Subject: air-driven guided slide, 50 mm stroke

We supply components to builders of small assembly and handling machines. They keep asking for a pneumatic guided slide cylinder: one compact unit that both moves a load and guides it. We expect to sell 1,000 a year and can pay about 180 euros each, with air fittings and sensors.

The unit lies horizontally and moves 10 kg through 50 mm at up to 500 mm/s. At 0.5 MPa it must give 420 N of useful push in both directions. Supply is 0.15 to 0.7 MPa, filtered to 40 microns, and the unit must stop its own load at any of these pressures. Builders want to shorten the stroke by at least 4 mm at either end. Standing pressure may lengthen it by 1 mm at most. The load may roll no more than ±0.15° about the line of travel.

It goes into existing machines. Their bases have M8 screws on a rectangle of 190 mm along the travel by 82 mm across, with two 5 mm dowels 58 mm apart on each 82 mm line. Some builders bolt on from the ends instead, with M8 screws at the same 82 mm. The tooling is held by four M6 screws at 60 x 84 mm, or by two M8 screws, or M6 screws from behind, 60 mm apart on the centreline. Room is 275 mm long, 120 mm wide and 45 mm high, without tubes and leads. The mass limit is 2.3 kg.

Air comes in 6 mm tubes, and G1/8 is our customers' standard port. Both end positions must be reported to a 24 V controller. Tubes and sensor leads must not move with the load, since moving ones are what fails today.

The machines stand indoors at 5 to 40 °C, with some dust. We want five million double strokes, and wearing parts at the stops that a fitter can change.

# The design

**What 10 kg at half a metre a second asks for**

I allow 30% of the thrust for friction and back pressure, so 420 N of useful push needs 600 N in theory. At 0.5 MPa that is 1,200 mm² of piston area, the same in both directions. At 0.7 MPa the thrust grows to about 840 N, and it keeps pushing while the load is being stopped. With a moving part of 0.8 kg, the energy at the stop is 10.8 kg × (0.5 m/s)² / 2 = 1.35 J.

**Two bores side by side, because the height is short**

A single cylinder between guide rods is the obvious layout. With a 16 mm through rod, a 40 mm bore has 1,056 mm² and gives 370 N of useful push, which is too little. A 50 mm bore does not fit into 45 mm of height.

Two 32 mm bores with 16 mm through rods give 2 × π/4 × (32² − 16²) = 1,206 mm². That is 603 N at 0.5 MPa and 844 N at 0.7 MPa. Two 25 mm bores on the same rods would give only about 200 N of useful push. The rods also guide the load and stop it from turning, so no separate guide is needed.

**The block moves and the rods stand still**

If the block were fixed, it would have to span the base screws at 190 mm. A 200 mm block, 50 mm of stroke and two 15 mm plates make 280 mm before any stop or fitting is added, which is over the limit. So the rods are fixed between two end plates on the base, and the block carries the load.

The base pattern then sets the lengths. Plates 15 mm thick with their screws in the middle leave 175 mm between them. Less 50 mm of stroke and a 3.5 mm gap at each end, the block is 118 mm long. It is 38 mm high, with 3 mm of wall above and below the bores, and 1.15 mm at the retaining rings' grooves. The plates' mounting faces stand 2 mm beyond it, so it clears the base.

**Air through the rods**

Ports on the block would drag the tubes along, so air enters through the hollow rods. Each rod has a 6 mm bore and a 3 mm cross hole through both walls, on one side of its piston. One rod feeds the chambers that drive the block out, and the other feeds those that return it. Two 6 mm cross passages in the block join like chambers. At 500 mm/s the flow is 1,206 × 500 = 603,000 mm³/s. Through 14 mm² of cross hole that is 43 m/s, and through a controller's 3.5 mm airway 63 m/s. At 0.5 MPa, with one velocity head lost at each, the two cost about 0.02 MPa, of the 0.15 MPa allowed.

Both rods are the same piece, turned end for end. One end is reduced to fit a 15.5 mm seat, and each plate has one such seat, so a rod cannot be fitted the wrong way round.

Hollow M12 x 1 screws clamp the rods to the plates. Each has an Rp1/8 port in its head, which also takes G1/8 fittings, and a 6 mm hexagon below it. At 10 N·m each clamps with about 10 / (0.2 × 0.012) = 4.2 kN. The two at a struck plate give 8.3 kN, against a blow of 3.7 kN.

**Plain bushes keep the roll small and the price down**

Ball bushings would need hardened shafts and more room round the rod, and they cost more. The load does not call for them: 98 N over four bushes of 16 x 12 mm is 0.13 MPa. The blow at the stops is harder on them, for 10 kg then pushes on with 2,650 N. With its centre taken 50 mm beyond the block's face, 64 mm from the stops' line, that is 2,650 × 64 / 86 / 2, or about 1 kN on each bush and 5 MPa for a moment. I use oil-filled bronze bushes, 86 mm apart along each rod.

Rod and bush (f7 in H7) have at most 0.052 mm of play, and cover and seat (g6 in H7) at most 0.050 mm. Over rods 46 mm apart, 0.102 / 46 is ±0.13°. At nominal sizes it is ±0.06°.

**Stopping against full air pressure**

Hydraulic shock absorbers would stop the load gently, but they add cost and another wearing part at each end. A soft bumper fails on the stroke: with a modulus of 100 MPa, a 10 x 17 mm plug would give 1.8 mm under 844 N.

Hard polyurethane of 75 Shore D, taken at 600 MPa, has a rate of 600 × 78.5 / 17 = 2,770 N/mm. It gives 0.3 mm at standing thrust. With 844 N behind 1.35 J it gives 1.34 mm, at a peak of 3.7 kN. That is the linear sum. The material yields more as it is pressed, so I estimate up to 2.0 mm at room temperature and up to 2.6 mm at 40 °C. With 0.5 mm of wear or set that makes 3.1 mm, and a gap of 2.5 mm would let the block touch the plate. So the plate is 3.5 mm away and the steel rim round the bumper 4 mm.

The bumper sits in an M14 x 1.5 screw that sets the stroke, and it meets a hardened steel pad in the block. The struck plate bends between the rods: 3,707 × 46 / 4 over a section modulus of (37 − 14) × 15² / 6 gives 49 MPa, against 240 MPa of yield for 6061-T6. Fatigue at the thread over five million blows, with the bumper stiff at 5 °C, must still be worked out and may call for a stronger alloy.

The stops lie 5 mm below the rods, toward the load. On the rods' own level the pad's recess would leave 0.4 mm of metal to each cover seat's mouth. Here it leaves 0.9 mm.

**Making a thousand a year**

The block is sawn from a two-hole 6063-T6 extrusion. That takes about 120 m a year and saves boring two holes from solid. A die-cast block would need a costly tool and the same machining afterwards. The bores are burnished, hard anodised and polished for the seals.

The end plates are milled from 6061-T6 bar, and one piece serves both ends. The rods are C45 tube, turned, ground and hard chromed. Covers, pistons, screws, pads and bumpers are turned parts, which need no moulds. The pistons need one simple swaging tool. Bushes, seals, retaining rings, nuts, plugs, switches and speed controllers are bought.

**Switches and leads that stay put**

A magnet in the block passes two reed switches in a slotted rail, which is screwed to the sides of the plates. The leads are tied to the rail. The tie lies in a seat in the rail's back, so that the block clears it by 0.8 mm. Two elbow controllers for 6 mm tube throttle the exhaust, and they stand still too.

**Assembly and service**

1. The pistons are swaged onto the rods. Pads, magnet and the two side plugs go into the block.
2. The rods go in, followed by covers and retaining rings, then plates and rod screws.
3. The block is run to both ends before the rod screws are tightened.
4. Stops, the plugs of the two far rod screws, controllers and rail come last.

A fitter changes a bumper together with its screw, to which it is glued: the nut comes off and the screw turns out. At the port end the spanner has room only with the elbows turned level and outward. On a flat base, they must be turned so before the plates are bolted down.

**Check against the brief**

- Stroke 50 mm: met.
- Shortening at each end: met, 5 mm against 4 mm, with the lock nut still filled.
- Lengthening under pressure: 0.6 mm over both ends at 0.7 MPa by calculation, and about 0.9 mm at 40 °C, where 2.6 mm instead of 2.0 mm under the same blow means a bumper some 1.45 times as soft, against 1 mm. Creep comes on top. To be tested with a warm bumper, which must be harder if it fails.
- Push of 420 N: 422 N with the 30% allowance, so not shown. Friction is to be tested: above 183 N with back pressure, it needs easier seals.
- 10 kg at 500 mm/s, stopped at any pressure: not shown yet. A bumper at 40 °C gives up to 2.6 mm, and the 0.5 mm of wear or set allowed below makes 2.6 + 0.5 = 3.1 mm, against 3.5 mm to the plate and 4 mm to the rim. A test at 40 °C must confirm it before release, at full cycle rate, since blows heat the bumper. If it gives more, the gaps must grow.
- Roll: met when new, ±0.13° at the loosest fits against ±0.15°. What the bushes' wear adds over the full life is to be tested: beyond 0.018 mm, the fits must be closer.
- Size: met, 246 x 107 x 40 mm without tubes and leads, in 275 x 120 x 45 mm.
- Mass: met, about 1.7 kg by estimate, against 2.3 kg.
- Base, end and tooling screws, dowels, G1/8 ports and 6 mm tubes: met, at 190 x 82, 58, 60 x 84 and 60 mm. A bracket at an end needs openings for the stop and the fittings. On a flat base, tooling screws from behind must go in before the unit is bolted down.
- Both ends reported at 24 V, with still tubes and leads: met.
- Dust and 40 micron air: each rod seal has a dust lip. To be tested.
- Five million double strokes: to be tested. The bumper's life is the main doubt, and it must be changed once it has worn or set by 0.5 mm.
- Stop parts changeable: met for the bumpers, which wear and are exchanged with their screws. The hardened pads are pressed in flush and are not meant to come out.
- Price of 180 euros: not costed, which must be done before any order. The extrusion, the plain bushes, the bumpers and the shared rods and plates serve it.

Two hazards stay open, and the buyer must be asked about both. The gaps at the plates close with up to 844 N and need a guard, which isn't in the model yet. There is no brake, so a vented slide moves freely: where that can hurt someone, it needs a rod lock.

design.py (build123d, millimetres) builds the pieces and their assembly, and ends with product, the parts list, where each made piece names the folder of its shop programs. Its other words: bodies: what moves as one, the first standing still; joins: how the copies of a body hold; joints: a tree, each at 0 in the pose drawn; after: joints that move first; holds_by: the pair that keeps a setting, or hand, or load; flexible: thin and springy; stops: copies that meet at the end of a range; springs: their two ends; cables: drawn only; order: each copy with the way it comes from, and how far; show: about six seconds of the product at work; stands: false if it is held, hung or bolted down; mounted: what a wall, door or bench holds; set: formed after fitting; comes_out: pulls right out; in_place: wound, tied or threaded where it sits; carries: the load of its use; yearly: how many are made in a year; spec: the ratings, loads, sizes and flows of such a product; drives: what moves each axis; tools: tool points with their payload. Part 1 of 2:

FILE: design.py
"""Twin-rod pneumatic slide, 32 mm bore, 50 mm stroke, plate mounted and fed through its rods."""

import math
from collections import namedtuple

from build123d import *


Thread = namedtuple("Thread", "d pitch core")
M2 = Thread(2, 0.4, 1.6)
M3 = Thread(3, 0.5, 2.5)
M6 = Thread(6, 1, 5)
M8 = Thread(8, 1.25, 6.8)
ROD_THREAD = Thread(12, 1, 11)
STOP_THREAD = Thread(14, 1.5, 12.5)
PORT_CORE = 8.65
PORT = Thread(9.728, 0.907, PORT_CORE)  # ISO 7-1 Rp1/8; the R1/8 tapers in it are drawn parallel
PORT_USEFUL = 7.4  # ISO 7-1 length of full thread, so that a taper tightens before it bottoms
TAP_LEAD, TAP_ROOM = 2.5, 1.5  # in pitches: a tap's lead, and the drilled hole under its tip
EDGE, FINE_EDGE = 0.3, 0.1  # broken edges and hole mouths
LEAD_IN = 0.5
RAMP_ANGLE = 20  # ISO 3601-2 lead-in, at every edge that squeezes a seal on its way in
DRILL_POINT = 140
REAM_STOCK, REAM_ROOM = 0.2, 1  # a reamed hole is drilled this much smaller and deeper

# The axis
STROKE = 50
BORE = 32  # H8; roller burnished, hard anodised and polished to Ra 0.4
ROD_SIZE = 16
ROD_PITCH = 46
END_GAP = 3.5  # body to plate, as it meets the bumper at either end of the stroke; a warm, worn bumper may use 3.1
RATED_MPA, PEAK_MPA = 0.5, 0.7
TOP_SPEED = 500
PAYLOAD_KG = 10
SLIDE_KG = 0.8

# Body
BODY_L, BODY_W, BODY_H = 118, 98, 38
BODY_CORNER = 0.5
TOP_GROOVE_PITCH, TOP_GROOVE_W, TOP_GROOVE_DEPTH = 75, 3, 2
BOLT_PITCH = 60
BOLT_HEAD_D, BOLT_HEAD_DEPTH = 11, 6.5  # for ISO 4762 M6
BOLT_TAPPED = 12  # M8 from the load face
LOAD_PITCH, LOAD_TAPPED, LOAD_DRILLED = 84, 9, 11.5  # four M6 in the load face
PORT_PITCH = 76
PASSAGE_D = 6
SEAT_D, SEAT_DEPTH = 34, 15  # H7
RELIEF_D, RELIEF_DEPTH = 33.2, 26.5  # wider than the free piston seal, to beyond port and cross passage
ANODISE_ROOM = 0.03  # bores and seats are cut this much wider, and the coat brings them to size
RING_GROOVE_D, RING_GROOVE_W = 35.7, 1.6  # DIN 472 groove for a 34 bore
UNDERCUT_D, UNDERCUT_W = 34.4, RING_GROOVE_W  # at the foot of each seat: the cover lies flat on its shoulder, clear of the boring tool's radius
COVER_SUNK = 4
MAGNET_Y, MAGNET_HOLE_D, MAGNET_HOLE_DEPTH = 44, 5.2, 16.5
RETAINER_SEAT_D, RETAINER_SEAT_DEPTH = 5.5, 3
PAD_RECESS_D, PAD_HOLE_D, PAD_HOLE_DEPTH = 10.2, 6, 7

# End plates
PLATE_T, PLATE_W, PLATE_H = 15, 100, 37
PLATE_PROUD = 2  # the mounting face stands this far beyond the body
MOUNT_PITCH = 82
MOUNT_TAPPED, MOUNT_DRILLED = 12, 14.5
DOWEL_PITCH, DOWEL_D = 58, 5  # for ISO 2338 pins
DOWEL_DEPTH = 6
HEAD_RECESS_D, HEAD_SUNK = 18.5, 0.5
ROD_SEAT_DEPTH, ROD_SCREW_HOLE_D = 4.5, 13  # ISO 273 fine; the rod screw's O-ring passes it unsqueezed
SMALL_SEAT_D = 15.5  # one seat of each plate takes only a rod's small end, so that the rods must lie opposite ways round
STOP_DROP = 5  # below the rods
RAIL_SCREW_DROP = 1

# Rods
ROD_D = ROD_SIZE - 0.07  # as ground; chromed and polished to Ra 0.2 it is 16 f7, and runs with 0.03 of play
ROD_BORE = 6
SMALL_END_D, ROD_FACE_D = SMALL_SEAT_D - 0.03, 15.1  # the end faces bear on the floors of the plates' seats
ROD_TAPPED, ROD_DRILLED = 18, 20
GLAND_D, GLAND_DEPTH, GLAND_MOUTH_D = 12.4, 4.5, 13  # for the rod screw's O-ring; wider than the thread's root, so that no trace of the tap stays in it
GASKET_BORE, GASKET_CORD = 13, 1.5
GASKET_GROOVE_D, GASKET_GROOVE_W = 13.6, 2
SWAGE_AT, SWAGE_W, SWAGE_D = 5.5, 2.5, 14.4  # grooves for the piston's sleeves
AIR_HOLE_AT, AIR_HOLE_D = 10.5, 3  # through both walls, to pass the air for 500 mm/s

# Rod screws: hollow, with a port in the head and a hexagon socket below it
ROD_HEAD_D = 18
ROD_HEAD_T, ROD_SCREW_L, ROD_SCREW_NECK_L = 7, 18, 5
SCREW_RING_BORE, SCREW_RING_CORD = 10, 1.2
SCREW_GROOVE_D, SCREW_GROOVE_W = 10.5, 1.5
KEY, KEY_PILOT = 6, 6.1  # one ISO 2936 key serves rod screws and stop screws

# Pistons
PISTON_D, PISTON_W = BORE - 0.3, 10  # stays off the bore when bushes and covers have taken up their play
SLEEVE_WALL, SLEEVE_DIP, SLEEVE_MOUTH_D = 1.5, 1.1, 16.9
PISTON_GROOVE_D, PISTON_GROOVE_W = 24, 3.6
PISTON_SEAL_W, PISTON_SEAL_SQUEEZE = 3, 0.5

# Rod covers; places are measured from the outer face
COVER_D = SEAT_D - 0.02  # g6 once anodised
COVER_L = 21  # with a stop taken out, the body meets the plate while the covers are still 0.5 off the pistons
COVER_NOSE_D, COVER_RECESS_D, COVER_BORE, COVER_MOUTH_D = 28, 21, 16.4, 18.5
COVER_RING_BORE, COVER_RING_CORD = 30, 2
COVER_GROOVE_AT, COVER_GROOVE_W, COVER_GROOVE_D = 6, 2.7, 30.8
SEAL_GROOVE_AT, SEAL_GROOVE_W = 1.5, 3.5
SEAL_D, SEAL_W, SEAL_LIP, SEAL_FLARE = 22, 3, 0.9, 0.3
WIPER_L, WIPER_ROOT, WIPER_LIP = 1.3, 1.1, 0.7  # the rod seal's dust lip
BUSH_AT, BUSH_D, BUSH_L, BUSH_PRESS = 6, 20, 12, 0.04  # ISO 2795 bush; pressed in on a 16 m5 sizing pin, its bore closes from F7 to H7
RING_T, RING_BACK, RING_TIP = 1.5, 3.3, 1.9  # DIN 472 34 x 1.5
RING_LUG_D, RING_LUG_R, RING_EYE_D, RING_LUG_ANGLE = 4.6, 14.6, 2.5, 25

# Stops
TRIM = 5  # each screw can go this much further in, and still fill its nut
PAD_D, PAD_T = 10, 2  # flush with the body's end
PAD_SHANK_D, PAD_SHANK_L, PAD_ROOT = PAD_HOLE_D + 0.03, 6, 0.5
STOP_L, STOP_CHAMFER = 27, 0.9
STOP_KEY_DEPTH, STOP_KEY_DRILLED = 6, 8
POCKET_D, POCKET_DEPTH = 10.5, 13  # the bumper is glued to its floor only, and has room to swell
BUMPER_D, BUMPER_T, BUMPER_MPA = 10, 17, 600  # polyurethane of 75 Shore D, and its modulus
STOP_NUT_AF, STOP_NUT_T = 19, 6

# Plugs and magnet
PLUG_L, PLUG_SUNK, PLUG_KEY, PLUG_KEY_DEPTH = 5, 1.3, 5, 3.5
MAGNET_D, MAGNET_L = 5, 8  # gives about 11 mT at the switches
SPRING_D, SPRING_WIRE, SPRING_FREE = 4.6, 0.4, 9
RETAINER_D, RETAINER_BORE, RETAINER_L = RETAINER_SEAT_D + 0.05, 2, RETAINER_SEAT_DEPTH

# Switch rail and switches
RAIL_H, RAIL_W, RAIL_WEB, RAIL_FOOT, RAIL_CORNER = 18, 7, 3, 8, 0.5
RAIL_HOLE_D = 3.4
SLOT_DROP = 11  # below the rods
SLOT_AT, SLOT_D, SLOT_MOUTH = 4.3, 4.3, 3.1  # C-slot for 4 mm round switches
SWITCH_D, SWITCH_RIB_W, SWITCH_RIB_H = 4, 2.8, 2.4
SWITCH_NOSE, SWITCH_TAIL, SWITCH_INSET = 10, 17, 2.5  # from the sensing point; screw and lead from the ends
SWITCH_SCREW_L, RAIL_SCREW_L = 4, 8
PAN_HEAD_D, PAN_HEAD_H = 5.6, 2.4  # ISO 7045 M3
WASHER_D, WASHER_BORE, WASHER_T = 7, 3.2, 0.5  # DIN 137 M3 spring washer, pressed flat

# Speed controllers; heights from the port's face, arm lengths from the stem's axis
ELBOW_TILTS = {-1: 38, 1: 34}  # front and rear, degrees above level
ELBOW_LAST_TILT = 300  # turned outward and on, until it meets the stop nut from below
BANJO_AT, BANJO_H, BANJO_D = 1.5, 12, 14.5
STEM_THREAD_L = 6.5  # as an ISO 7-1 R1/8 makes up; elbow and collar are still free with the port's whole thread used
STEM_BORE, GALLERY_D, GALLERY_W, AIRWAY_D = 5, 12, 4.5, 3.5
SWIVEL_SEALS, SWIVEL_CORD, SWIVEL_SQUEEZE, SWIVEL_GROOVE_W = (3.5, 12.3), 1, 0.2, 1.4
STEM_COLLAR_D, STEM_COLLAR_H, STEM_AF, STEM_HEX_H = 11.5, 1, 9, 4
ARM_AT, ARM_NECK_D, ARM_D, ARM_NECK_L, ARM_L = 8.8, 9, 13, 9, 19.5
TUBE_D, TUBE_STOP = 6, 10  # push-in socket for 6 mm tube
GUIDE_D, GUIDE_L = 12, 1.5
GUIDE_SEAT_D, GUIDE_SEAT_L, GUIDE_PRESS = 10.5, 5, 0.08
COLLAR_NECK_D, COLLAR_L, COLLAR_T, COLLAR_LONG, COLLAR_SHORT = 9, 3, 1.8, 14, 12.4
COLLAR_BEAD_D, COLLAR_BEAD_AT, COLLAR_BEAD_L = 9.6, 2.5, 1
NEEDLE = Thread(5, 0.5, 4.5)
NEEDLE_NUT_D, NEEDLE_NUT_T = 11, 3.5
KNOB_AT, KNOB_D, KNOB_H = 24, 8, 4.5
NEEDLE_TIP_AT, NEEDLE_TIP_D, NEEDLE_SHOULDER_AT = 2, 1, 11

# Leads
LEAD_D, CORE_D = 2.5, 1.1
MARKER_D, MARKER_L = 4, 18
TIE_X, TIE_W, TIE_T, TIE_HEAD = 80.5, 3.5, 1, 5
TIE_SEAT_W, TIE_SEAT_DEPTH = 4, 0.8  # across the rail's back: keeps the tie clear of the passing body
CONNECTOR_W, CONNECTOR_H, CONNECTOR_WALL, CONNECTOR_POLES = 8, 6, 0.8, 2.5
LEAD_PLUG_L, LEAD_PLUG_NOSE, LEAD_SOCKET_L = 9, 7, 16
CATCH_AT, CATCH_W = 13, 2  # the socket's catch in the latch's window
LEAD_ENTRY = 4  # how far the sheath goes into the plug
LABEL_L, LABEL_H, LABEL_T, LABEL_X, LABEL_Z = 15, 9, 0.1, 50.5, 11.5
TYPE_LABEL_L, TYPE_LABEL_H, TYPE_LABEL_X = 30, 10, -41

# Sizes that follow
AXIS_Z = BODY_H / 2
SPAN = BODY_L + STROKE + 2 * END_GAP
OVERALL_L = SPAN + 2 * PLATE_T
ROD_L = SPAN + 2 * ROD_SEAT_DEPTH
ROD_SEATS = {-1: SMALL_SEAT_D, 1: ROD_SIZE}
HEAD_RECESS_DEPTH = ROD_HEAD_T + HEAD_SUNK
PORT_FACE_X = OVERALL_L / 2 - HEAD_SUNK
PORT_TAPPED = round(PORT_USEFUL + TAP_LEAD * PORT.pitch, 1)
PORT_DRILLED = round(PORT_TAPPED + TAP_ROOM * PORT.pitch, 1)
BORE_CUT_D, SEAT_CUT_D = BORE + ANODISE_ROOM, SEAT_D + ANODISE_ROOM
SEAT_MOUTH_D = SEAT_D + 2 * LEAD_IN
BODY_X = -STROKE / 2
PLATE_TOP = BODY_H / 2 + PLATE_PROUD
COVER_SEAT_L = SEAT_DEPTH - COVER_SUNK
SPRING_L = MAGNET_HOLE_DEPTH - MAGNET_L - RETAINER_L
SENSE_X = BODY_X - BODY_L / 2 + MAGNET_HOLE_DEPTH - MAGNET_L / 2
RAIL_HOLE_PITCH = SPAN + PLATE_T
RAIL_HOLE_Z = SLOT_DROP - RAIL_SCREW_DROP
SWITCH_LIFT = (math.sqrt(SLOT_D**2 - SLOT_MOUTH**2) - math.sqrt(SWITCH_D**2 - SLOT_MOUTH**2)) / 2  # its screw jacks it against the lips
SWITCH_Y = PLATE_W / 2 + SLOT_AT + SWITCH_LIFT
SLOT_Z = AXIS_Z - SLOT_DROP
STEM_TOP = BANJO_AT + BANJO_H + STEM_COLLAR_H + STEM_HEX_H
SWIVEL_GROOVE_D = PORT.d - 2 * (SWIVEL_CORD - SWIVEL_SQUEEZE)
STOP_X = SPAN / 2 - END_GAP + BUMPER_T - POCKET_DEPTH
TRIM_TURN = 360 * TRIM / STOP_THREAD.pitch
NUT_OFF_TURN = 360 * (STOP_X + STOP_L - OVERALL_L / 2) / STOP_THREAD.pitch
PISTON_AREA = 2 * math.pi / 4 * (BORE**2 - ROD_SIZE**2)
RATED_THRUST, PEAK_THRUST = round(RATED_MPA * PISTON_AREA), round(PEAK_MPA * PISTON_AREA)
BUMPER_RATE = BUMPER_MPA * math.pi / 4 * BUMPER_D**2 / BUMPER_T
IMPACT_ENERGY = (SLIDE_KG + PAYLOAD_KG) * TOP_SPEED**2 / 2000  # N mm
STOP_FORCE = round(PEAK_THRUST + math.sqrt(PEAK_THRUST**2 + 2 * BUMPER_RATE * IMPACT_ENERGY))
SIDES = (-1, 1)


def half_section(*corners):
    """The (radius, z) outline of a round piece, ready to revolve about Z."""
    with BuildSketch(Plane.XZ) as outline:
        with BuildLine():
            Polyline(*corners, close=True)
        make_face()
    return outline.sketch


def point_length(d):
    """Length of a drill's point."""
    return d / 2 / math.tan(math.radians(DRILL_POINT / 2))


def plain_hole(d, depth, mouth=EDGE, pointed=False):
    """A hole down from z = 0 with a chamfered mouth."""
    r = d / 2
    with BuildPart() as hole:
        revolve(half_section((0, 0), (r + mouth, 0), (r, -mouth), (r, -depth), (0, -depth - pointed * point_length(d))), Axis.Z)
    return hole.part


def ramp_length(wide, narrow):
    """Length of a seal's lead-in between two diameters."""
    return (wide - narrow) / 2 / math.tan(math.radians(RAMP_ANGLE))


def seal_bore(d, depth, mouth_d):
    """A bore down from z = 0 with a lead-in for a seal."""
    with BuildPart() as bore:
        revolve(half_section((0, 0), (mouth_d / 2, 0), (d / 2, -ramp_length(mouth_d, d)), (d / 2, -depth), (0, -depth)), Axis.Z)
    return bore.part


def tapped_hole(thread, tapped, drilled=None):
    """A tapped hole down from z = 0, and the core hole beyond it."""
    with BuildPart() as hole:
        add(plain_hole(thread.d, tapped))
        if drilled:
            add(plain_hole(thread.core, drilled, pointed=True))
    return hole.part


def reamed_hole(d, depth, mouth=EDGE):
    """A blind H7 hole down from z = 0, and its pilot beyond it."""
    with BuildPart() as hole:
        add(plain_hole(d, depth, mouth))
        add(plain_hole(d - REAM_STOCK, depth + REAM_ROOM, pointed=True))
    return hole.part


def barrel(d, start, end, mode=Mode.ADD):
    """A cylinder about Z between two heights, in the part being built."""
    with Locations((0, 0, (start + end) / 2)):
        Cylinder(d / 2, abs(end - start), mode=mode)


def hexagon(across_flats, z):
    with BuildSketch(Plane.XY.offset(z)) as outline:
        RegularPolygon(across_flats / 2, 6, major_radius=False)
    return outline.sketch


def knurl(d, teeth, z, depth=0.4):
    """The outline of a straight knurl."""
    corners = [Vector(d / 2 - depth * (k % 2), 0).rotate(Axis.Z, 180 * k / teeth) for k in range(2 * teeth)]
    with BuildSketch(Plane.XY.offset(z)) as outline:
        Polygon(*corners, align=None)
    return outline.sketch


def crown(flat_d, start, end, drop):
    """What is left of a nut or knob when both faces are chamfered at 30 degrees outside flat_d."""
    r, rim = flat_d / 2, flat_d / 2 + drop / math.tan(math.radians(30))
    return half_section((0, start), (r, start), (rim, start + drop), (rim, end - drop), (r, end), (0, end))


def rims(part, d):
    """The circular edges of one diameter."""
    return part.edges().filter_by(GeomType.CIRCLE).filter_by(lambda e: abs(e.radius - d / 2) < 1e-4)


def facing(side, x, y, z, turn=0):
    """A place whose Z looks along +x (side 1) or -x (side -1) and whose X looks up, then turned about its Z."""
    return Plane((x, y, z), x_dir=(0, 0, 1), z_dir=(side, 0, 0)).location * Rot(0, 0, turn)


def sideways(side, x, y, z):
    """A place whose Z looks along +y or -y."""
    return Plane((x, y, z), x_dir=(1, 0, 0), z_dir=(0, side, 0)).location


def downward(x, y, z):
    return Location((x, y, z), (180, 0, 0))


def body_profile(stock=0):
    """The extrusion's outline; stock is what is skimmed off the load face."""
    with BuildSketch() as profile:
        with Locations((0, -stock / 2)):
            Rectangle(BODY_W, BODY_H + stock)
        chamfer(profile.vertices().group_by(Axis.Y)[-1], BODY_CORNER)
        chamfer(profile.vertices().group_by(Axis.Y)[0], BODY_CORNER + stock)
        with Locations(*[(s * TOP_GROOVE_PITCH / 2, BODY_H / 2) for s in SIDES]):
            Rectangle(TOP_GROOVE_W, 2 * TOP_GROOVE_DEPTH, mode=Mode.SUBTRACT)
    return profile.sketch


def make_body():
    """Origin in the middle, X along the bores. The load face is -Z."""
    with BuildPart() as body:
        extrude(Plane.YZ * body_profile(), BODY_L / 2, both=True)

        # Cover seats, with a lead-in before and behind the ring groove and an undercut at the shoulder; reliefs and bores
        def mouths(depth):
            return [facing(e, e * (BODY_L / 2 - depth), s * ROD_PITCH / 2, 0) for e in SIDES for s in SIDES]

        for depth in (0, COVER_SUNK):
            with Locations(*mouths(depth)):
                add(seal_bore(SEAT_CUT_D, SEAT_DEPTH - depth, SEAT_MOUTH_D), mode=Mode.SUBTRACT)
        with Locations(*mouths(0)):
            barrel(RELIEF_D, -RELIEF_DEPTH, 0, Mode.SUBTRACT)
        with Locations(*mouths(RELIEF_DEPTH)):
            add(seal_bore(BORE_CUT_D, BODY_L / 2 - RELIEF_DEPTH, RELIEF_D), mode=Mode.SUBTRACT)
        with Locations(*mouths(COVER_SUNK - RING_GROOVE_W / 2)):
            Cylinder(RING_GROOVE_D / 2, RING_GROOVE_W, mode=Mode.SUBTRACT)
        with Locations(*mouths(SEAT_DEPTH - UNDERCUT_W / 2)):
            Cylinder(UNDERCUT_D / 2, UNDERCUT_W, mode=Mode.SUBTRACT)

        # Side ports, tapped through the wall; each runs on as the cross passage between the bores
        with Locations(*[sideways(-1, e * PORT_PITCH / 2, -BODY_W / 2, 0) for e in SIDES]):
            add(tapped_hole(PORT, (BODY_W - ROD_PITCH) / 2), mode=Mode.SUBTRACT)
            add(plain_hole(PASSAGE_D, (BODY_W + ROD_PITCH) / 2), mode=Mode.SUBTRACT)

        # Holes for the load
        with Locations(*[(e * BOLT_PITCH / 2, 0, BODY_H / 2) for e in SIDES]):
            add(plain_hole(BOLT_HEAD_D, BOLT_HEAD_DEPTH), mode=Mode.SUBTRACT)
        with Locations(downward(0, 0, -BODY_H / 2)):
            with GridLocations(BOLT_PITCH, 0, 2, 1):
                add(tapped_hole(M8, BOLT_TAPPED, BODY_H), mode=Mode.SUBTRACT)
            with GridLocations(BOLT_PITCH, LOAD_PITCH, 2, 2):
                add(tapped_hole(M6, LOAD_TAPPED, LOAD_DRILLED), mode=Mode.SUBTRACT)

        # Seats of the strike pads and the magnet
        with Locations(*[facing(e, e * (BODY_L / 2 - PAD_T), 0, -STOP_DROP) for e in SIDES]):
            barrel(PAD_RECESS_D, 0, PAD_T, Mode.SUBTRACT)
            add(reamed_hole(PAD_HOLE_D, PAD_HOLE_DEPTH, LEAD_IN), mode=Mode.SUBTRACT)
        with Locations(facing(-1, -BODY_L / 2, MAGNET_Y, -SLOT_DROP)):
            add(plain_hole(MAGNET_HOLE_D, MAGNET_HOLE_DEPTH), mode=Mode.SUBTRACT)
            add(plain_hole(RETAINER_SEAT_D, RETAINER_SEAT_DEPTH), mode=Mode.SUBTRACT)
    return body.part


def make_end_plate():
    """Origin on the inner face between the rods, X outward. The mounting face is +Z."""
    with BuildPart() as plate:
        with BuildSketch(Plane.YZ):
            with Locations((0, PLATE_TOP - PLATE_H / 2)):
                Rectangle(PLATE_W, PLATE_H)
        extrude(amount=PLATE_T)
        chamfer(plate.edges(), EDGE)

        # Rod seats, and the recesses for their screws' heads
        with Locations(*[facing(1, PLATE_T, s * ROD_PITCH / 2, 0) for s in SIDES]):
            add(plain_hole(HEAD_RECESS_D, HEAD_RECESS_DEPTH), mode=Mode.SUBTRACT)
            Hole(ROD_SCREW_HOLE_D / 2)
        for s, seat_d in ROD_SEATS.items():
            with Locations(facing(-1, 0, s * ROD_PITCH / 2, 0)):
                add(plain_hole(seat_d, ROD_SEAT_DEPTH), mode=Mode.SUBTRACT)

        # Threads through the broad face
        for side, x in ((-1, 0), (1, PLATE_T)):
            with Locations(facing(side, x, 0, -STOP_DROP)):
                add(tapped_hole(STOP_THREAD, PLATE_T / 2), mode=Mode.SUBTRACT)
            with Locations(*[facing(side, x, s * MOUNT_PITCH / 2, 0) for s in SIDES]):
                add(tapped_hole(M8, PLATE_T / 2), mode=Mode.SUBTRACT)

        # Mounting face
        with Locations((PLATE_T / 2, 0, PLATE_TOP)):
            with GridLocations(0, MOUNT_PITCH, 1, 2):
                add(tapped_hole(M8, MOUNT_TAPPED, MOUNT_DRILLED), mode=Mode.SUBTRACT)
            with GridLocations(0, DOWEL_PITCH, 1, 2):
                add(reamed_hole(DOWEL_D, DOWEL_DEPTH), mode=Mode.SUBTRACT)

        # A rail hole in each side, so that both plates are one piece
        with Locations(*[sideways(s, PLATE_T / 2, s * PLATE_W / 2, -RAIL_SCREW_DROP) for s in SIDES]):
            add(tapped_hole(M3, (PLATE_W - MOUNT_PITCH) / 2), mode=Mode.SUBTRACT)
    return plate.part


def make_rod():
    """Origin in the middle, along Z. The small end and the air hole, which runs along X, lie toward +Z."""
    step, end = SPAN / 2, ROD_L / 2
    with BuildPart() as rod:
        revolve(half_section(
            (ROD_BORE / 2, -end), (ROD_FACE_D / 2, -end), (ROD_D / 2, ramp_length(ROD_D, ROD_FACE_D) - end),
            (ROD_D / 2, step - ramp_length(ROD_D, SMALL_END_D)), (SMALL_END_D / 2, step),
            (SMALL_END_D / 2, end - ramp_length(SMALL_END_D, ROD_FACE_D)), (ROD_FACE_D / 2, end), (ROD_BORE / 2, end)), Axis.Z)
        with BuildSketch(Plane.XZ):
            with Locations((GASKET_GROOVE_D / 2, 0)):
                Rectangle(ROD_D, GASKET_GROOVE_W, align=(Align.MIN, Align.CENTER))
            with Locations(*[(SWAGE_D / 2, e * (SWAGE_AT + SWAGE_W / 2)) for e in SIDES]):
                Rectangle(ROD_D, SWAGE_W, align=(Align.MIN, Align.CENTER))
        revolve(axis=Axis.Z, mode=Mode.SUBTRACT)
        with Locations((0, 0, end), downward(0, 0, -end)):
            add(seal_bore(GLAND_D, GLAND_DEPTH, GLAND_MOUTH_D), mode=Mode.SUBTRACT)
            barrel(ROD_THREAD.d, -ROD_TAPPED, 0, Mode.SUBTRACT)
            add(plain_hole(ROD_THREAD.core, ROD_DRILLED, pointed=True), mode=Mode.SUBTRACT)
        with BuildSketch(Plane.YZ):
            with Locations((0, AIR_HOLE_AT)):
                Circle(AIR_HOLE_D / 2)
        extrude(amount=ROD_D, both=True, mode=Mode.SUBTRACT)
    return rod.part


def make_rod_screw():
    """The head bears on the plate at z = 0. The key reaches the socket through the port."""
    r, groove, thread_at = ROD_THREAD.d / 2, SCREW_GROOVE_D / 2, -ROD_SCREW_NECK_L - SCREW_GROOVE_W
    with BuildPart() as screw:
        barrel(ROD_HEAD_D, 0, ROD_HEAD_T)
        chamfer(rims(screw, ROD_HEAD_D), EDGE)
        revolve(half_section(
            (0, 0), (r, 0), (r, -ROD_SCREW_NECK_L), (groove, -ROD_SCREW_NECK_L), (groove, thread_at), (r, thread_at),
            (r, r - groove - ROD_SCREW_L), (groove, -ROD_SCREW_L), (0, -ROD_SCREW_L)), Axis.Z)
        with Locations((0, 0, ROD_HEAD_T)):
            add(tapped_hole(PORT, PORT_TAPPED, PORT_DRILLED), mode=Mode.SUBTRACT)
            Hole(KEY_PILOT / 2)
        extrude(hexagon(KEY, 0), -ROD_SCREW_L, mode=Mode.SUBTRACT)
    return screw.part


def make_piston(dip=SLEEVE_DIP):
    """The tips of both sleeves are swaged down by dip, into the rod's grooves. Their mouths lead the gasket in."""
    inner, outer, tip = ROD_SIZE / 2, ROD_SIZE / 2 + SLEEVE_WALL, SWAGE_AT + SWAGE_W
    ramp = ramp_length(SLEEVE_MOUTH_D, ROD_SIZE)
    with BuildPart() as piston:
        revolve(half_section(
            (inner, 0), (PISTON_GROOVE_D / 2, 0), (PISTON_GROOVE_D / 2, PISTON_GROOVE_W / 2), (PISTON_D / 2, PISTON_GROOVE_W / 2),
            (PISTON_D / 2, PISTON_W / 2), (outer, PISTON_W / 2), (outer, SWAGE_AT), (outer - dip, tip),
            (SLEEVE_MOUTH_D / 2 - dip, tip), (inner - dip * (1 - ramp / SWAGE_W), tip - ramp), (inner, SWAGE_AT)), Axis.Z)
        chamfer(rims(piston, PISTON_D).sort_by(Axis.Z)[-1], LEAD_IN)
        mirror(about=Plane.XY)
    return piston.part


def make_rod_cover():
    """Outer face at z = 0; the nose leaves a ring of air open to the cross passage."""
    bush_end = BUSH_AT + BUSH_L
    with BuildPart() as cover:
        revolve(half_section(
            (COVER_BORE / 2, 0), (COVER_D / 2, 0), (COVER_D / 2, COVER_SEAT_L), (COVER_NOSE_D / 2, COVER_SEAT_L), (COVER_NOSE_D / 2, COVER_L),
            (COVER_RECESS_D / 2, COVER_L), (COVER_RECESS_D / 2, bush_end + 2 * LEAD_IN), (BUSH_D / 2, bush_end), (BUSH_D / 2, BUSH_AT), (COVER_BORE / 2, BUSH_AT)), Axis.Z)
        barrel(COVER_MOUTH_D, 0, SEAL_GROOVE_AT, Mode.SUBTRACT)
        chamfer(rims(cover, COVER_NOSE_D).sort_by(Axis.Z)[-1], LEAD_IN)
        chamfer(rims(cover, COVER_D).sort_by(Axis.Z)[-1], FINE_EDGE)
        chamfer(cover.edges().filter_by(GeomType.CIRCLE).group_by(Axis.Z)[0], EDGE)
        with BuildSketch(Plane.XZ):
            with Locations((COVER_GROOVE_D / 2, COVER_GROOVE_AT)):
                Rectangle(COVER_D, COVER_GROOVE_W, align=(Align.MIN, Align.MIN))
        revolve(axis=Axis.Z, mode=Mode.SUBTRACT)
        barrel(SEAL_D, SEAL_GROOVE_AT, SEAL_GROOVE_AT + SEAL_GROOVE_W, Mode.SUBTRACT)
    return cover.part


def make_stop_screw():
    """The bumper's pocket opens at z = 0; its mouth is broken, for the bumper bulges over it."""
    with BuildPart() as screw:
        barrel(STOP_THREAD.d, 0, STOP_L)
        chamfer(rims(screw, STOP_THREAD.d), STOP_CHAMFER)
        with Locations(downward(0, 0, 0)):
            add(plain_hole(POCKET_D, POCKET_DEPTH), mode=Mode.SUBTRACT)
        with Locations((0, 0, STOP_L)):
            add(plain_hole(KEY_PILOT, STOP_KEY_DRILLED, LEAD_IN, pointed=True), mode=Mode.SUBTRACT)
        extrude(hexagon(KEY, STOP_L), -STOP_KEY_DEPTH, mode=Mode.SUBTRACT)
    return screw.part


def make_bumper():
    with BuildPart() as bumper:
        barrel(BUMPER_D, 0, BUMPER_T)
    return bumper.part


def make_strike_pad():
    """The head lies on the floor of its recess at z = 0."""
    with BuildPart() as pad:
        barrel(PAD_D, 0, PAD_T)
        barrel(PAD_SHANK_D, -PAD_SHANK_L, 0)
        chamfer(rims(pad, PAD_SHANK_D).sort_by(Axis.Z)[0], LEAD_IN)
        fillet(rims(pad, PAD_SHANK_D).sort_by(Axis.Z)[-1], PAD_ROOT)
    return pad.part


def make_magnet_retainer():
    with BuildPart() as retainer:
        barrel(RETAINER_D, 0, RETAINER_L)
        chamfer(rims(retainer, RETAINER_D).sort_by(Axis.Z)[-1], EDGE)
        Hole(RETAINER_BORE / 2)
    return retainer.part


def make_magnet_spring():
    with BuildPart() as spring:
        barrel(SPRING_D, 0, SPRING_L)
        Hole(SPRING_D / 2 - SPRING_WIRE)
    return spring.part


def rail_profile():
    """Origin on the rail's back, level with the slot."""
    with BuildSketch() as profile:
        with Locations((0, -RAIL_FOOT / 2)):
            Rectangle(RAIL_WEB, RAIL_H, align=(Align.MIN, Align.MIN))
            Rectangle(RAIL_W, RAIL_FOOT, align=(Align.MIN, Align.MIN))
        fillet(profile.vertices(), RAIL_CORNER)
        with Locations((SLOT_AT, 0)):
            Circle(SLOT_D / 2, mode=Mode.SUBTRACT)
            Rectangle(RAIL_W, SLOT_MOUTH, align=(Align.MIN, Align.CENTER), mode=Mode.SUBTRACT)
    return profile.sketch


def make_switch_rail():
    with BuildPart() as rail:
        extrude(Plane.YZ * rail_profile(), OVERALL_L / 2, both=True)
        with Locations(*[sideways(1, e * RAIL_HOLE_PITCH / 2, RAIL_WEB, RAIL_HOLE_Z) for e in SIDES]):
            Hole(RAIL_HOLE_D / 2)
        with Locations((TIE_X, 0, 0)):
            Box(TIE_SEAT_W, 2 * TIE_SEAT_DEPTH, 2 * RAIL_H, mode=Mode.SUBTRACT)
    return rail.part


# Bought parts


def make_bush():
    with BuildPart() as bush:
        barrel(BUSH_D + BUSH_PRESS, 0, BUSH_L)
        Hole(ROD_SIZE / 2)
        chamfer(bush.edges().filter_by(GeomType.CIRCLE), EDGE)
    return bush.part


def make_rod_seal():
    """A U-cup, heel at z = 0, lips flared toward the pressure; a dust lip on its heel wipes the rod."""
    inner, outer, heel = ROD_SIZE / 2, SEAL_D / 2, SEAL_W / 2
    middle = (inner + outer) / 2
    with BuildPart() as seal:
        revolve(half_section(
            (inner, 0), (inner - SEAL_FLARE, -WIPER_L), (inner - SEAL_FLARE + WIPER_LIP, -WIPER_L), (inner + WIPER_ROOT, 0),
            (outer, 0), (outer, heel), (outer + SEAL_FLARE, SEAL_W), (outer + SEAL_FLARE - SEAL_LIP, SEAL_W), (middle + SEAL_FLARE, heel),
            (middle - SEAL_FLARE, heel), (inner - SEAL_FLARE + SEAL_LIP, SEAL_W), (inner - SEAL_FLARE, SEAL_W), (inner, heel)), Axis.Z)
    return seal.part


def make_piston_seal():
    """Double acting, with a waisted section."""
    lobe = PISTON_SEAL_W / 2
    with BuildPart() as seal:
        with BuildSketch(Plane.XZ):
            with Locations((PISTON_GROOVE_D / 2 + lobe, 0), (BORE / 2 + PISTON_SEAL_SQUEEZE - lobe, 0)):
                Circle(lobe)
        revolve(axis=Axis.Z)
    return seal.part


def o_ring(bore, cord):
    with BuildPart() as ring:
        Torus((bore + cord) / 2, cord / 2)
    return ring.part


def make_piston_gasket():
    return o_ring(GASKET_BORE, GASKET_CORD)


def make_cover_gasket():
    return o_ring(COVER_RING_BORE, COVER_RING_CORD)


def make_rod_screw_gasket():
    return o_ring(SCREW_RING_BORE, SCREW_RING_CORD)


def make_retaining_ring():
    """The gap between the lugs looks along +X."""
    r = RING_GROOVE_D / 2
    ways = [Vector(1, 0).rotate(Axis.Z, s * RING_LUG_ANGLE) for s in SIDES]
    with BuildPart() as ring:
        with BuildSketch():
            Circle(r)
            with Locations(((RING_BACK - RING_TIP) / 2, 0)):
                Circle(r - (RING_BACK + RING_TIP) / 2, mode=Mode.SUBTRACT)
            Polygon((0, 0), *[way * RING_GROOVE_D for way in ways], align=None, mode=Mode.SUBTRACT)
            with Locations(*[way * RING_LUG_R for way in ways]):
                Circle(RING_LUG_D / 2)
                Circle(RING_EYE_D / 2, mode=Mode.SUBTRACT)
        extrude(amount=RING_T)
    return ring.part


def make_stop_nut():
    with BuildPart() as nut:
        extrude(hexagon(STOP_NUT_AF, 0), STOP_NUT_T)
        revolve(crown(STOP_NUT_AF - LEAD_IN, 0, STOP_NUT_T, STOP_NUT_T / 4), Axis.Z, mode=Mode.INTERSECT)
        Hole(STOP_THREAD.d / 2)
    return nut.part


def socket_screw(thread, length, key, key_depth):
    """A headless screw, top face at z = 0."""
    with BuildPart() as screw:
        barrel(thread.d, -length, 0)
        chamfer(rims(screw, thread.d).sort_by(Axis.Z)[0], 0.65 * thread.pitch)
        extrude(hexagon(key, 0), -key_depth, mode=Mode.SUBTRACT)
    return screw.part


def make_port_plug():
    return socket_screw(PORT, PLUG_L, PLUG_KEY, PLUG_KEY_DEPTH)


def make_switch_screw():
    return socket_screw(M2, SWITCH_SCREW_L, key=0.9, key_depth=1.5)


def make_rail_screw():
    with BuildPart() as screw:
        barrel(PAN_HEAD_D, 0, PAN_HEAD_H)
        fillet(rims(screw, PAN_HEAD_D).sort_by(Axis.Z)[-1], PAN_HEAD_H / 2)
        barrel(M3.d, -RAIL_SCREW_L, 0)
        with BuildSketch(Plane.XY.offset(PAN_HEAD_H)):
            for angle in (0, 90):
                Rectangle(M3.d, M3.d / 4, rotation=angle)
        extrude(amount=-M3.d / 2, mode=Mode.SUBTRACT)
    return screw.part


def make_rail_washer():
    with BuildPart() as washer:
        barrel(WASHER_D, 0, WASHER_T)
        Hole(WASHER_BORE / 2)
    return washer.part


def make_magnet():
    with BuildPart() as magnet:
        barrel(MAGNET_D, 0, MAGNET_L)
        chamfer(rims(magnet, MAGNET_D), 0.2)
    return magnet.part


def make_switch():
    """Origin at the sensing point, the lead's end toward +X, the rib along +Z."""
    with BuildPart() as switch:
        with BuildSketch(Plane.YZ.offset(-SWITCH_NOSE)):
            Circle(SWITCH_D / 2)
            Rectangle(SWITCH_RIB_W, SWITCH_RIB_H, align=(Align.CENTER, Align.MIN))
        extrude(amount=SWITCH_NOSE + SWITCH_TAIL)
        with Locations((SWITCH_INSET - SWITCH_NOSE, 0, 0)):
            Hole(M2.d / 2)
    return switch.part


def make_controller_stem():
    """The controller's hollow bolt; its thread enters the port at z = 0."""
    hex_at = STEM_TOP - STEM_HEX_H
    with BuildPart() as stem:
        extrude(hexagon(STEM_AF, hex_at), STEM_HEX_H)
        revolve(crown(STEM_AF - LEAD_IN, hex_at, STEM_TOP, STEM_HEX_H / 4), Axis.Z, mode=Mode.INTERSECT)
        barrel(STEM_COLLAR_D, hex_at - STEM_COLLAR_H, hex_at)
        barrel(PORT.d, -STEM_THREAD_L, hex_at)
        chamfer(rims(stem, PORT.d).sort_by(Axis.Z)[0], LEAD_IN)
        Hole(STEM_BORE / 2)
        with Locations(facing(1, 0, 0, ARM_AT)):
            Hole(AIRWAY_D / 2)
        with BuildSketch(Plane.XZ):
            with Locations(*[(SWIVEL_GROOVE_D / 2, z) for z in SWIVEL_SEALS]):
                Rectangle(SWIVEL_CORD, SWIVEL_GROOVE_W, align=(Align.MIN, Align.CENTER))
        revolve(axis=Axis.Z, mode=Mode.SUBTRACT)
    return stem.part


def make_controller_seal():
    """Seals the elbow on the stem, and its friction keeps the elbow where it is turned."""
    return o_ring(SWIVEL_GROOVE_D, SWIVEL_CORD)


def make_controller_elbow():
    """Swivels on the stem; the arm with the tube's socket looks along +X."""
    with BuildPart() as elbow:
        barrel(BANJO_D, BANJO_AT, BANJO_AT + BANJO_H)
        fillet(rims(elbow, BANJO_D), EDGE / 2)
        with Locations(facing(1, 0, 0, ARM_AT)):
            barrel(ARM_NECK_D, 0, ARM_NECK_L)
            barrel(ARM_D, ARM_NECK_L, ARM_L)
        fillet(rims(elbow, ARM_D).sort_by(Axis.X)[0], (ARM_D - ARM_NECK_D) / 2 - EDGE)
        with Locations(facing(1, 0, 0, ARM_AT)):
            barrel(AIRWAY_D, 0, ARM_L, Mode.SUBTRACT)
            barrel(TUBE_D, TUBE_STOP, ARM_L, Mode.SUBTRACT)
            barrel(GUIDE_SEAT_D, ARM_L - GUIDE_SEAT_L, ARM_L, Mode.SUBTRACT)
        Hole(PORT.d / 2)
        barrel(GALLERY_D, ARM_AT - GALLERY_W / 2, ARM_AT + GALLERY_W / 2, Mode.SUBTRACT)
    return elbow.part


def make_controller_guide():
    """The metal ring that holds the tube's claws in the arm."""
    with BuildPart() as guide:
        barrel(GUIDE_D, 0, GUIDE_L)
        chamfer(rims(guide, GUIDE_D).sort_by(Axis.Z)[-1], EDGE)
        barrel(GUIDE_SEAT_D + GUIDE_PRESS, -GUIDE_SEAT_L, 0)
        Hole(COLLAR_NECK_D / 2)
        barrel(COLLAR_BEAD_D, -GUIDE_SEAT_L, -COLLAR_BEAD_AT, Mode.SUBTRACT)
    return guide.part


def make_controller_collar():
    """The oval button that frees the tube."""
    with BuildPart() as collar:
        with BuildSketch(Plane.XY.offset(GUIDE_L + COLLAR_L)):
            Ellipse(COLLAR_LONG / 2, COLLAR_SHORT / 2)
        extrude(amount=-COLLAR_T)
        fillet(collar.edges().filter_by(GeomType.ELLIPSE), LEAD_IN)
        barrel(COLLAR_NECK_D, -COLLAR_BEAD_AT, GUIDE_L + COLLAR_L)
        barrel(COLLAR_BEAD_D, -COLLAR_BEAD_AT - COLLAR_BEAD_L, -COLLAR_BEAD_AT)
        with Locations((0, 0, GUIDE_L + COLLAR_L)):
            add(plain_hole(TUBE_D, GUIDE_SEAT_L + GUIDE_L + COLLAR_L, LEAD_IN), mode=Mode.SUBTRACT)
    return collar.part


def make_controller_needle():
    with BuildPart() as needle:
        extrude(knurl(KNOB_D, 20, KNOB_AT, depth=0.3), KNOB_H)
        revolve(crown(KNOB_D - 3 * LEAD_IN, KNOB_AT, KNOB_AT + KNOB_H, KNOB_H / 4), Axis.Z, mode=Mode.INTERSECT)
        revolve(half_section(
            (0, NEEDLE_TIP_AT), (NEEDLE_TIP_D / 2, NEEDLE_TIP_AT), (NEEDLE_TIP_D, NEEDLE_SHOULDER_AT),
            (NEEDLE.d / 2, NEEDLE_SHOULDER_AT), (NEEDLE.d / 2, KNOB_AT), (0, KNOB_AT)), Axis.Z)
    return needle.part


def make_controller_lock_nut():
    with BuildPart() as nut:
        extrude(knurl(NEEDLE_NUT_D, 22, STEM_TOP), NEEDLE_NUT_T)
        revolve(crown(NEEDLE_NUT_D - 3 * LEAD_IN, STEM_TOP, STEM_TOP + NEEDLE_NUT_T, NEEDLE_NUT_T / 4), Axis.Z, mode=Mode.INTERSECT)
        Hole(NEEDLE.d / 2, depth=KNOB_AT)
    return nut.part


def make_marker_sleeve():
    with BuildPart() as sleeve:
        barrel(MARKER_D, 0, MARKER_L)
        Hole(LEAD_D / 2 + 0.1)
    return sleeve.part


def connector_nose(play):
    """The keyed section that the two halves of a connector share."""
    with BuildSketch(Plane.XY.offset(LEAD_PLUG_L)) as nose:
        Rectangle(CONNECTOR_W - 2 * CONNECTOR_WALL - play, CONNECTOR_H - 2 * CONNECTOR_WALL - play)
        chamfer(nose.vertices().group_by(Axis.Y)[0], CONNECTOR_WALL)
    return nose.sketch


def make_lead_plug():
    """The lead enters at z = 0; the latch reaches over the socket."""
    with BuildPart() as plug:
        with BuildSketch():
            RectangleRounded(CONNECTOR_W, CONNECTOR_H, LEAD_IN)
        extrude(amount=LEAD_PLUG_L)
        extrude(connector_nose(0.1), LEAD_PLUG_NOSE)
        with Locations((0, (CONNECTOR_H + CONNECTOR_WALL) / 2, LEAD_PLUG_L)):
            Box(CONNECTOR_W / 2, CONNECTOR_WALL, 2 * LEAD_PLUG_NOSE)
        with Locations((0, (CONNECTOR_H + CONNECTOR_WALL) / 2, CATCH_AT)):
            Box(CATCH_W, CONNECTOR_WALL, CATCH_W, mode=Mode.SUBTRACT)
        barrel(LEAD_D, 0, LEAD_ENTRY, Mode.SUBTRACT)
    return plug.part


def make_lead_socket():
    with BuildPart() as socket:
        with BuildSketch(Plane.XY.offset(LEAD_PLUG_L)):
            RectangleRounded(CONNECTOR_W, CONNECTOR_H, LEAD_IN)
        extrude(amount=LEAD_SOCKET_L)
        extrude(connector_nose(0), LEAD_PLUG_NOSE, mode=Mode.SUBTRACT)
        with Locations((0, (CONNECTOR_H + CONNECTOR_WALL) / 2, CATCH_AT)):
            Box(CATCH_W, CONNECTOR_WALL, CATCH_W)
        chamfer(socket.edges().filter_by(Axis.X).group_by(Axis.Y)[-1].sort_by(Axis.Z)[0], LEAD_IN)
    return socket.part


# The tie's inside, (y, z) from the rail's origin: through its seat, under the rail's foot, then round the hank
TIE_HEAD_AT = (20.5, 17)
TIE_LOOP = [(TIE_SEAT_DEPTH, RAIL_H - RAIL_FOOT / 2), (TIE_SEAT_DEPTH, -RAIL_FOOT / 2), (RAIL_W, -RAIL_FOOT / 2), (18.5, 2), (18.5, 20), (8, 19.5)]
TIE_BEND = 4


def make_cable_tie():
    with BuildPart() as tie:
        with BuildSketch(Plane.YZ) as band:
            Polygon(*TIE_LOOP, align=None)
            fillet(band.vertices().filter_by(lambda v: v.X > RAIL_W), TIE_BEND)
            inside = band.face()
            offset(amount=TIE_T)
            add(inside, mode=Mode.SUBTRACT)
        extrude(amount=TIE_W / 2, both=True)
        with BuildSketch(Plane.YZ):
            with Locations(TIE_HEAD_AT):
                RectangleRounded(TIE_HEAD - TIE_T, TIE_HEAD, TIE_T)
        extrude(amount=TIE_HEAD / 2, both=True)
    return tie.part


def film(length, height):
    with BuildPart() as label:
        with BuildSketch():
            RectangleRounded(length, height, LEAD_IN)
        extrude(amount=LABEL_T)
    return label.part


def make_label():
    return film(LABEL_L, LABEL_H)


def make_type_label():
    return film(TYPE_LABEL_L, TYPE_LABEL_H)


# Straight runs of the leads, each as its start and its direction
Run = namedtuple("Run", "start way")
MARKERS = [Run((-76, 66.5, 12), (20, 0, 1.5)), Run((73.5, 66.5, 22.5), (-18, 4, 5)), Run((60.5, 69, 46), (19, -3.5, -7.5))]
CONNECTORS = [Run((70, 64.5, 7.5), (-25, 6, -1)), Run((70, 66.5, 15), (-25, 6, -1))]


def on_run(run):
    """A place at the start of a run, Z along it and X level."""
    return Plane(run.start, x_dir=Vector(0, 0, 1).cross(Vector(run.way)), z_dir=run.way).location


def through(run, length):
    """Both ends of a straight run."""
    return [run, Run(tuple(Vector(run.start) + Vector(run.way).normalized() * length), run.way)]


def cable(d, finish, *stations):
    """A cable on the frame; at a plain point it heads from the point before to the point after."""
    points = [Vector(s.start if isinstance(s, Run) else s) for s in stations]
    legs = [(b - a).normalized() for a, b in zip(points, points[1:])]
    ways = [Vector(s.way) if isinstance(s, Run) else before + after for s, before, after in zip(stations, legs[:1] + legs, legs + legs[-1:])]
    return {"d": d, "finish": finish, "through": [["frame", list(p), list(w.normalized())] for p, w in zip(points, ways)]}


def tail(connector, pole, finish, tip):
    """One core out of the back of a socket."""
    start = (on_run(connector) * Pos(pole * CONNECTOR_POLES / 2, 0, LEAD_PLUG_L + LEAD_SOCKET_L)).position
    return cable(CORE_D, finish, Run(tuple(start), connector.way), tip)

PORT_LEAD = [
    Run((SENSE_X - SWITCH_TAIL + SWITCH_INSET, SWITCH_Y + SWITCH_RIB_H, SLOT_Z), (0, 1, 0.2)), (-83.5, 63.5, 10), *through(MARKERS[0], MARKER_L),
    (-46, 67, 14), (-36, 70.5, 14), (-18, 69, 13), (5, 62, 11), (26, 59, 8.5), (56, 60, 9),  # free along the rail; then one fold of the hank a line
    (TIE_X, 58.5, 9.5), (92.5, 58.5, 6.5), (99, 58.5, 9.5), (102, 58, 16), (100, 57.5, 22), (93.5, 57, 25.5),
    (TIE_X, 55.5, 23.5), (61.5, 54.5, 26), (44, 56.5, 33), (37, 58, 29.5), (34.5, 58, 23), (37, 57, 16.5), (43, 55.5, 13.5), (60, 55, 16.5),
    (TIE_X, 58.5, 13.5), (92.5, 61.5, 10.5), (98, 62.5, 13.5), (100.5, 62, 19.5), (98.5, 61, 25.5), (93, 60, 28.5),
    (TIE_X, 58, 25.5), (61.5, 59.5, 26), (38.5, 63, 32.5), (33, 63.5, 30), (29.5, 63.5, 23), (32, 63.5, 15.5), (39, 62.5, 12), (59, 60, 16),
    (TIE_X, 59, 22), (91.5, 63.5, 24), (97, 66, 20), (99, 66, 14), (97, 64.5, 8.5), (91.5, 62.5, 5.5),
    (TIE_X, 60.5, 7.5), *through(CONNECTORS[0], LEAD_ENTRY)]
FAR_LEAD = [
    *[Run((x, SWITCH_Y, SLOT_Z), (1, 0, 0)) for x in (SENSE_X + STROKE + SWITCH_TAIL, 99)],  # inside the slot, to the rail's end
    (106.5, 56.5, 10), (109.5, 61, 16), (107, 64, 22), (97.5, 63.5, 27.5),
    (TIE_X, 62.5, 26), (58.5, 64, 26.5), (38.5, 68, 34), (31.5, 68.5, 30.5), (29, 68, 24), (32, 68, 17), (38.5, 67, 14.5), (58.5, 63, 24),
    (TIE_X, 61.5, 13), (92.5, 67, 5.5), (99, 71, 7.5), (102, 73, 14), (99.5, 72, 22.5), (92.5, 70, 26),
    (TIE_X, 66, 22.5), *through(MARKERS[1], MARKER_L), (49.5, 72, 32), (48, 72, 39.5), (52.5, 71, 45.5), *through(MARKERS[2], MARKER_L),  # the upright loop
    (88.5, 65, 30.5), (91.5, 66.5, 24.5), (91, 67, 19.5), (87.5, 66.5, 15),
    (TIE_X, 65.5, 13), *through(CONNECTORS[1], LEAD_ENTRY)]

if __name__ == "__main__":
    rod_ys = [s * ROD_PITCH / 2 for s in SIDES]
    stop_z = AXIS_Z - STOP_DROP
    body_end = {e: BODY_X + e * BODY_L / 2 for e in SIDES}
    rods = [facing(-s, 0, s * ROD_PITCH / 2, AXIS_Z) for s in SIDES]  # turned end for end: each feeds one side of the pistons
    rod_screws = [facing(e, e * (PORT_FACE_X - ROD_HEAD_T), y, AXIS_Z) for e in SIDES for y in rod_ys]
    covers = [facing(-e, body_end[e] - e * COVER_SUNK, y, AXIS_Z) for e in SIDES for y in rod_ys]
    stops = [facing(e, e * STOP_X, 0, stop_z) for e in SIDES]
    magnet_hole = facing(1, body_end[-1], MAGNET_Y, SLOT_Z)
    controllers = [facing(-1, -PORT_FACE_X, s * ROD_PITCH / 2, AXIS_Z, s * (ELBOW_TILTS[s] - 90)) for s in SIDES]
    arm_end = facing(1, ARM_L, 0, ARM_AT)
    switches = [sideways(1, SENSE_X, SWITCH_Y, SLOT_Z) * Rot(0, 0, 180), sideways(1, SENSE_X + STROKE, SWITCH_Y, SLOT_Z)]
    switch_screw_at = Pos(SWITCH_INSET - SWITCH_NOSE, 0, SWITCH_SCREW_L - SLOT_D / 2 - SWITCH_LIFT)
    rail_holes = [sideways(1, e * RAIL_HOLE_PITCH / 2, PLATE_W / 2 + RAIL_WEB, SLOT_Z + RAIL_HOLE_Z) for e in SIDES]
    plugs = [sideways(-1, BODY_X + e * PORT_PITCH / 2, PLUG_SUNK - BODY_W / 2, AXIS_Z) for e in SIDES]
    plugs += [facing(1, PORT_FACE_X - PLUG_SUNK, y, AXIS_Z) for y in rod_ys]

    end_plate, rod, rod_screw, screw_gasket = make_end_plate(), make_rod(), make_rod_screw(), make_rod_screw_gasket()
    piston, piston_seal, piston_gasket = make_piston(), make_piston_seal(), make_piston_gasket()
    cover, bush, rod_seal, cover_gasket, ring = make_rod_cover(), make_bush(), make_rod_seal(), make_cover_gasket(), make_retaining_ring()
    stop_screw, stop_nut, bumper, pad, plug = make_stop_screw(), make_stop_nut(), make_bumper(), make_strike_pad(), make_port_plug()
    stem, elbow, guide, collar = make_controller_stem(), make_controller_elbow(), make_controller_guide(), make_controller_collar()
    needle, needle_nut, swivel_seal = make_controller_needle(), make_controller_lock_nut(), make_controller_seal()
    switch, switch_screw, rail_screw, washer = make_switch(), make_switch_screw(), make_rail_screw(), make_rail_washer()
    marker, lead_plug, lead_socket, label = make_marker_sleeve(), make_lead_plug(), make_lead_socket(), make_label()

    assembly = Compound(children=[
        Pos(BODY_X, 0, AXIS_Z) * make_body(),  # Body-1
        *[Location((e * SPAN / 2, 0, AXIS_Z), (0, 0, 90 - 90 * e)) * end_plate for e in SIDES],  # End plate
        *[place * rod for place in rods],  # Rod
        *[place * rod_screw for place in rod_screws],  # Rod screw
        *[place * Pos(0, 0, -ROD_SCREW_NECK_L - SCREW_GROOVE_W / 2) * screw_gasket for place in rod_screws],  # Rod screw gasket
        *[place * piston for place in rods],  # Piston
        *[place * piston_seal for place in rods],  # Piston seal
        *[place * piston_gasket for place in rods],  # Piston gasket
        *[place * cover for place in covers],  # Rod cover
        *[place * Pos(0, 0, BUSH_AT) * bush for place in covers],  # Bush
        *[place * Pos(0, 0, SEAL_GROOVE_AT) * rod_seal for place in covers],  # Rod seal
        *[place * Pos(0, 0, COVER_GROOVE_AT + COVER_GROOVE_W / 2) * cover_gasket for place in covers],  # Cover gasket
        *[place * Pos(0, 0, -RING_T) * ring for place in covers],  # Retaining ring
        *[facing(e, body_end[e] - e * PAD_T, 0, stop_z) * pad for e in SIDES],  # Strike pad
        *[place * stop_screw for place in stops],  # Stop screw
        *[place * Pos(0, 0, POCKET_DEPTH - BUMPER_T) * bumper for place in stops],  # Bumper
        *[facing(e, e * OVERALL_L / 2, 0, stop_z, turn) * stop_nut for e, turn in zip(SIDES, (0, 30))],  # Stop nut
        *[place * plug for place in plugs],  # Port plug
        magnet_hole * Pos(0, 0, RETAINER_L + SPRING_L) * make_magnet(),  # Magnet-1
        magnet_hole * Pos(0, 0, RETAINER_L) * make_magnet_spring(),  # Magnet spring-1
        magnet_hole * make_magnet_retainer(),  # Magnet retainer-1
        *[place * stem for place in controllers],  # Controller stem
        *[place * elbow for place in controllers],  # Controller elbow
        *[place * Pos(0, 0, z) * swivel_seal for place in controllers for z in SWIVEL_SEALS],  # Controller seal
        *[place * arm_end * guide for place in controllers],  # Controller guide
        *[place * arm_end * collar for place in controllers],  # Controller collar
        *[place * needle for place in controllers],  # Controller needle
        *[place * needle_nut for place in controllers],  # Controller lock nut
        Pos(0, PLATE_W / 2, SLOT_Z) * make_switch_rail(),  # Switch rail-1
        *[place * washer for place in rail_holes],  # Rail washer
        *[place * Pos(0, 0, WASHER_T) * rail_screw for place in rail_holes],  # Rail screw
        switches[0] * switch,  # Port end switch-1
        switches[1] * switch,  # Far end switch-1
        *[place * switch_screw_at * switch_screw for place in switches],  # Switch screw
        *[on_run(run) * marker for run in MARKERS],  # Marker sleeve
        *[on_run(run) * lead_plug for run in CONNECTORS],  # Lead plug
        *[on_run(run) * lead_socket for run in CONNECTORS],  # Lead socket
        Pos(TIE_X, PLATE_W / 2, SLOT_Z) * make_cable_tie(),  # Cable tie-1
        *[sideways(-1, BODY_X + e * LABEL_X, -BODY_W / 2, AXIS_Z - e * LABEL_Z) * label for e in SIDES],  # Label
        sideways(1, BODY_X + TYPE_LABEL_X, BODY_W / 2, AXIS_Z + LABEL_Z) * make_type_label(),  # Type label-1
    ])


def copies(name, *numbers):
    return [f"{name}-{n}" for n in numbers]


def threaded(thread, male, start, end):
    return {"male": male, "d": thread.d, "pitch": thread.pitch, "from": start, "to": end}


def put(names, way, travel):
    return {"put": names, "from": way, "travel": travel}


TWO, FOUR = (1, 2), (1, 2, 3, 4)
PORT_END, FAR_END, FRONT, REAR = [-1, 0, 0], [1, 0, 0], [0, -1, 0], [0, 1, 0]
CONTROLLER = "elbow speed controller, meter-out, R1/8 with thread sealant to 6 mm tube, 1 MPa"
CONTROLLER_PARTS = [f"Controller {part}" for part in ("stem", "elbow", "guide", "collar", "needle", "lock nut")]
STOPS = ("port stop", "far stop")
ELBOWS = ("front elbow", "rear elbow")
ROOM_FOR_SPANNER = {"port stop": {f"{elbow} swivel": 180 - ELBOW_TILTS[s] for s, elbow in zip(SIDES, ELBOWS)}, "far stop": {}}
SLIDE = ["Body-1", "Magnet-1", "Magnet spring-1", "Magnet retainer-1",
         *[c for name in ("Strike pad", "Port plug") for c in copies(name, *TWO)],
         *[c for name in ("Rod cover", "Bush", "Rod seal", "Cover gasket", "Retaining ring") for c in copies(name, *FOUR)]]
LABELS = [*copies("Label", *TWO), "Type label-1"]
CONNECTOR = "two-pole latching wire connector, 2.5 mm pitch, 250 V 3 A"
SWITCH_THREADS = [threaded(M2, False, [SWITCH_INSET - SWITCH_NOSE, 0, SWITCH_RIB_H], [SWITCH_INSET - SWITCH_NOSE, 0, -SWITCH_D / 2])]


def socket_mouth(side):
    """A point just inside the tube socket of the front (-1) or rear (1) controller."""
    tilt = math.radians(ELBOW_TILTS[side])
    return [-PORT_FACE_X - ARM_AT, side * (ROD_PITCH / 2 - (ARM_L - 2) * math.cos(tilt)), AXIS_Z + (ARM_L - 2) * math.sin(tilt)]


product = {
    "name": "Twin-rod pneumatic slide cylinder 32 x 50",
    "yearly": 1000,
    "pieces": {
        "Body": {"folder": "body", "material": "aluminium 6063-T6", "finish": "aluminium"},
        "End plate": {"folder": "end_plate", "material": "aluminium 6061-T6", "finish": "aluminium",
                      "threads": [threaded(STOP_THREAD, False, [0, 0, -STOP_DROP], [PLATE_T, 0, -STOP_DROP])]},
        "Rod": {"folder": "rod", "material": "steel C45", "finish": "chrome",
                "threads": [threaded(ROD_THREAD, False, [0, 0, e * (ROD_L / 2 - GLAND_DEPTH)], [0, 0, e * (ROD_L / 2 - ROD_TAPPED)]) for e in SIDES]},
        "Rod screw": {"folder": "rod_screw", "material": "free-cutting steel 11SMnPb30", "finish": "nickel",
                      "threads": [threaded(ROD_THREAD, True, [0, 0, -ROD_SCREW_L], [0, 0, -ROD_SCREW_NECK_L - SCREW_GROOVE_W])]},
        "Piston": {"folder": "piston", "material": "aluminium 6061-T4", "finish": "aluminium", "set": True},
        "Rod cover": {"folder": "rod_cover", "material": "aluminium 6061-T6", "finish": "aluminium"},
        "Stop screw": {"folder": "stop_screw", "material": "alloy steel 42CrMo4", "finish": "steel",  # dull nickel plate
                       "threads": [threaded(STOP_THREAD, True, [0, 0, 0], [0, 0, STOP_L])]},
        "Bumper": {"folder": "bumper", "material": "TPU", "finish": "#3a342c plastic"},
        "Strike pad": {"folder": "strike_pad", "material": "tool steel O1", "finish": "steel"},
        "Magnet retainer": {"folder": "magnet_retainer", "material": "brass C360", "finish": "brass"},
        "Magnet spring": {"folder": "magnet_spring", "material": "stainless steel 304", "finish": "stainless steel"},
        "Switch rail": {"folder": "switch_rail", "material": "aluminium 6063-T6", "finish": "aluminium"},
        "Bush": {"bought": "oil-filled sintered bronze bush ISO 2795 16 x 20 x 12, bore F7", "material": "sintered bronze", "finish": "bronze", "grams": 9},
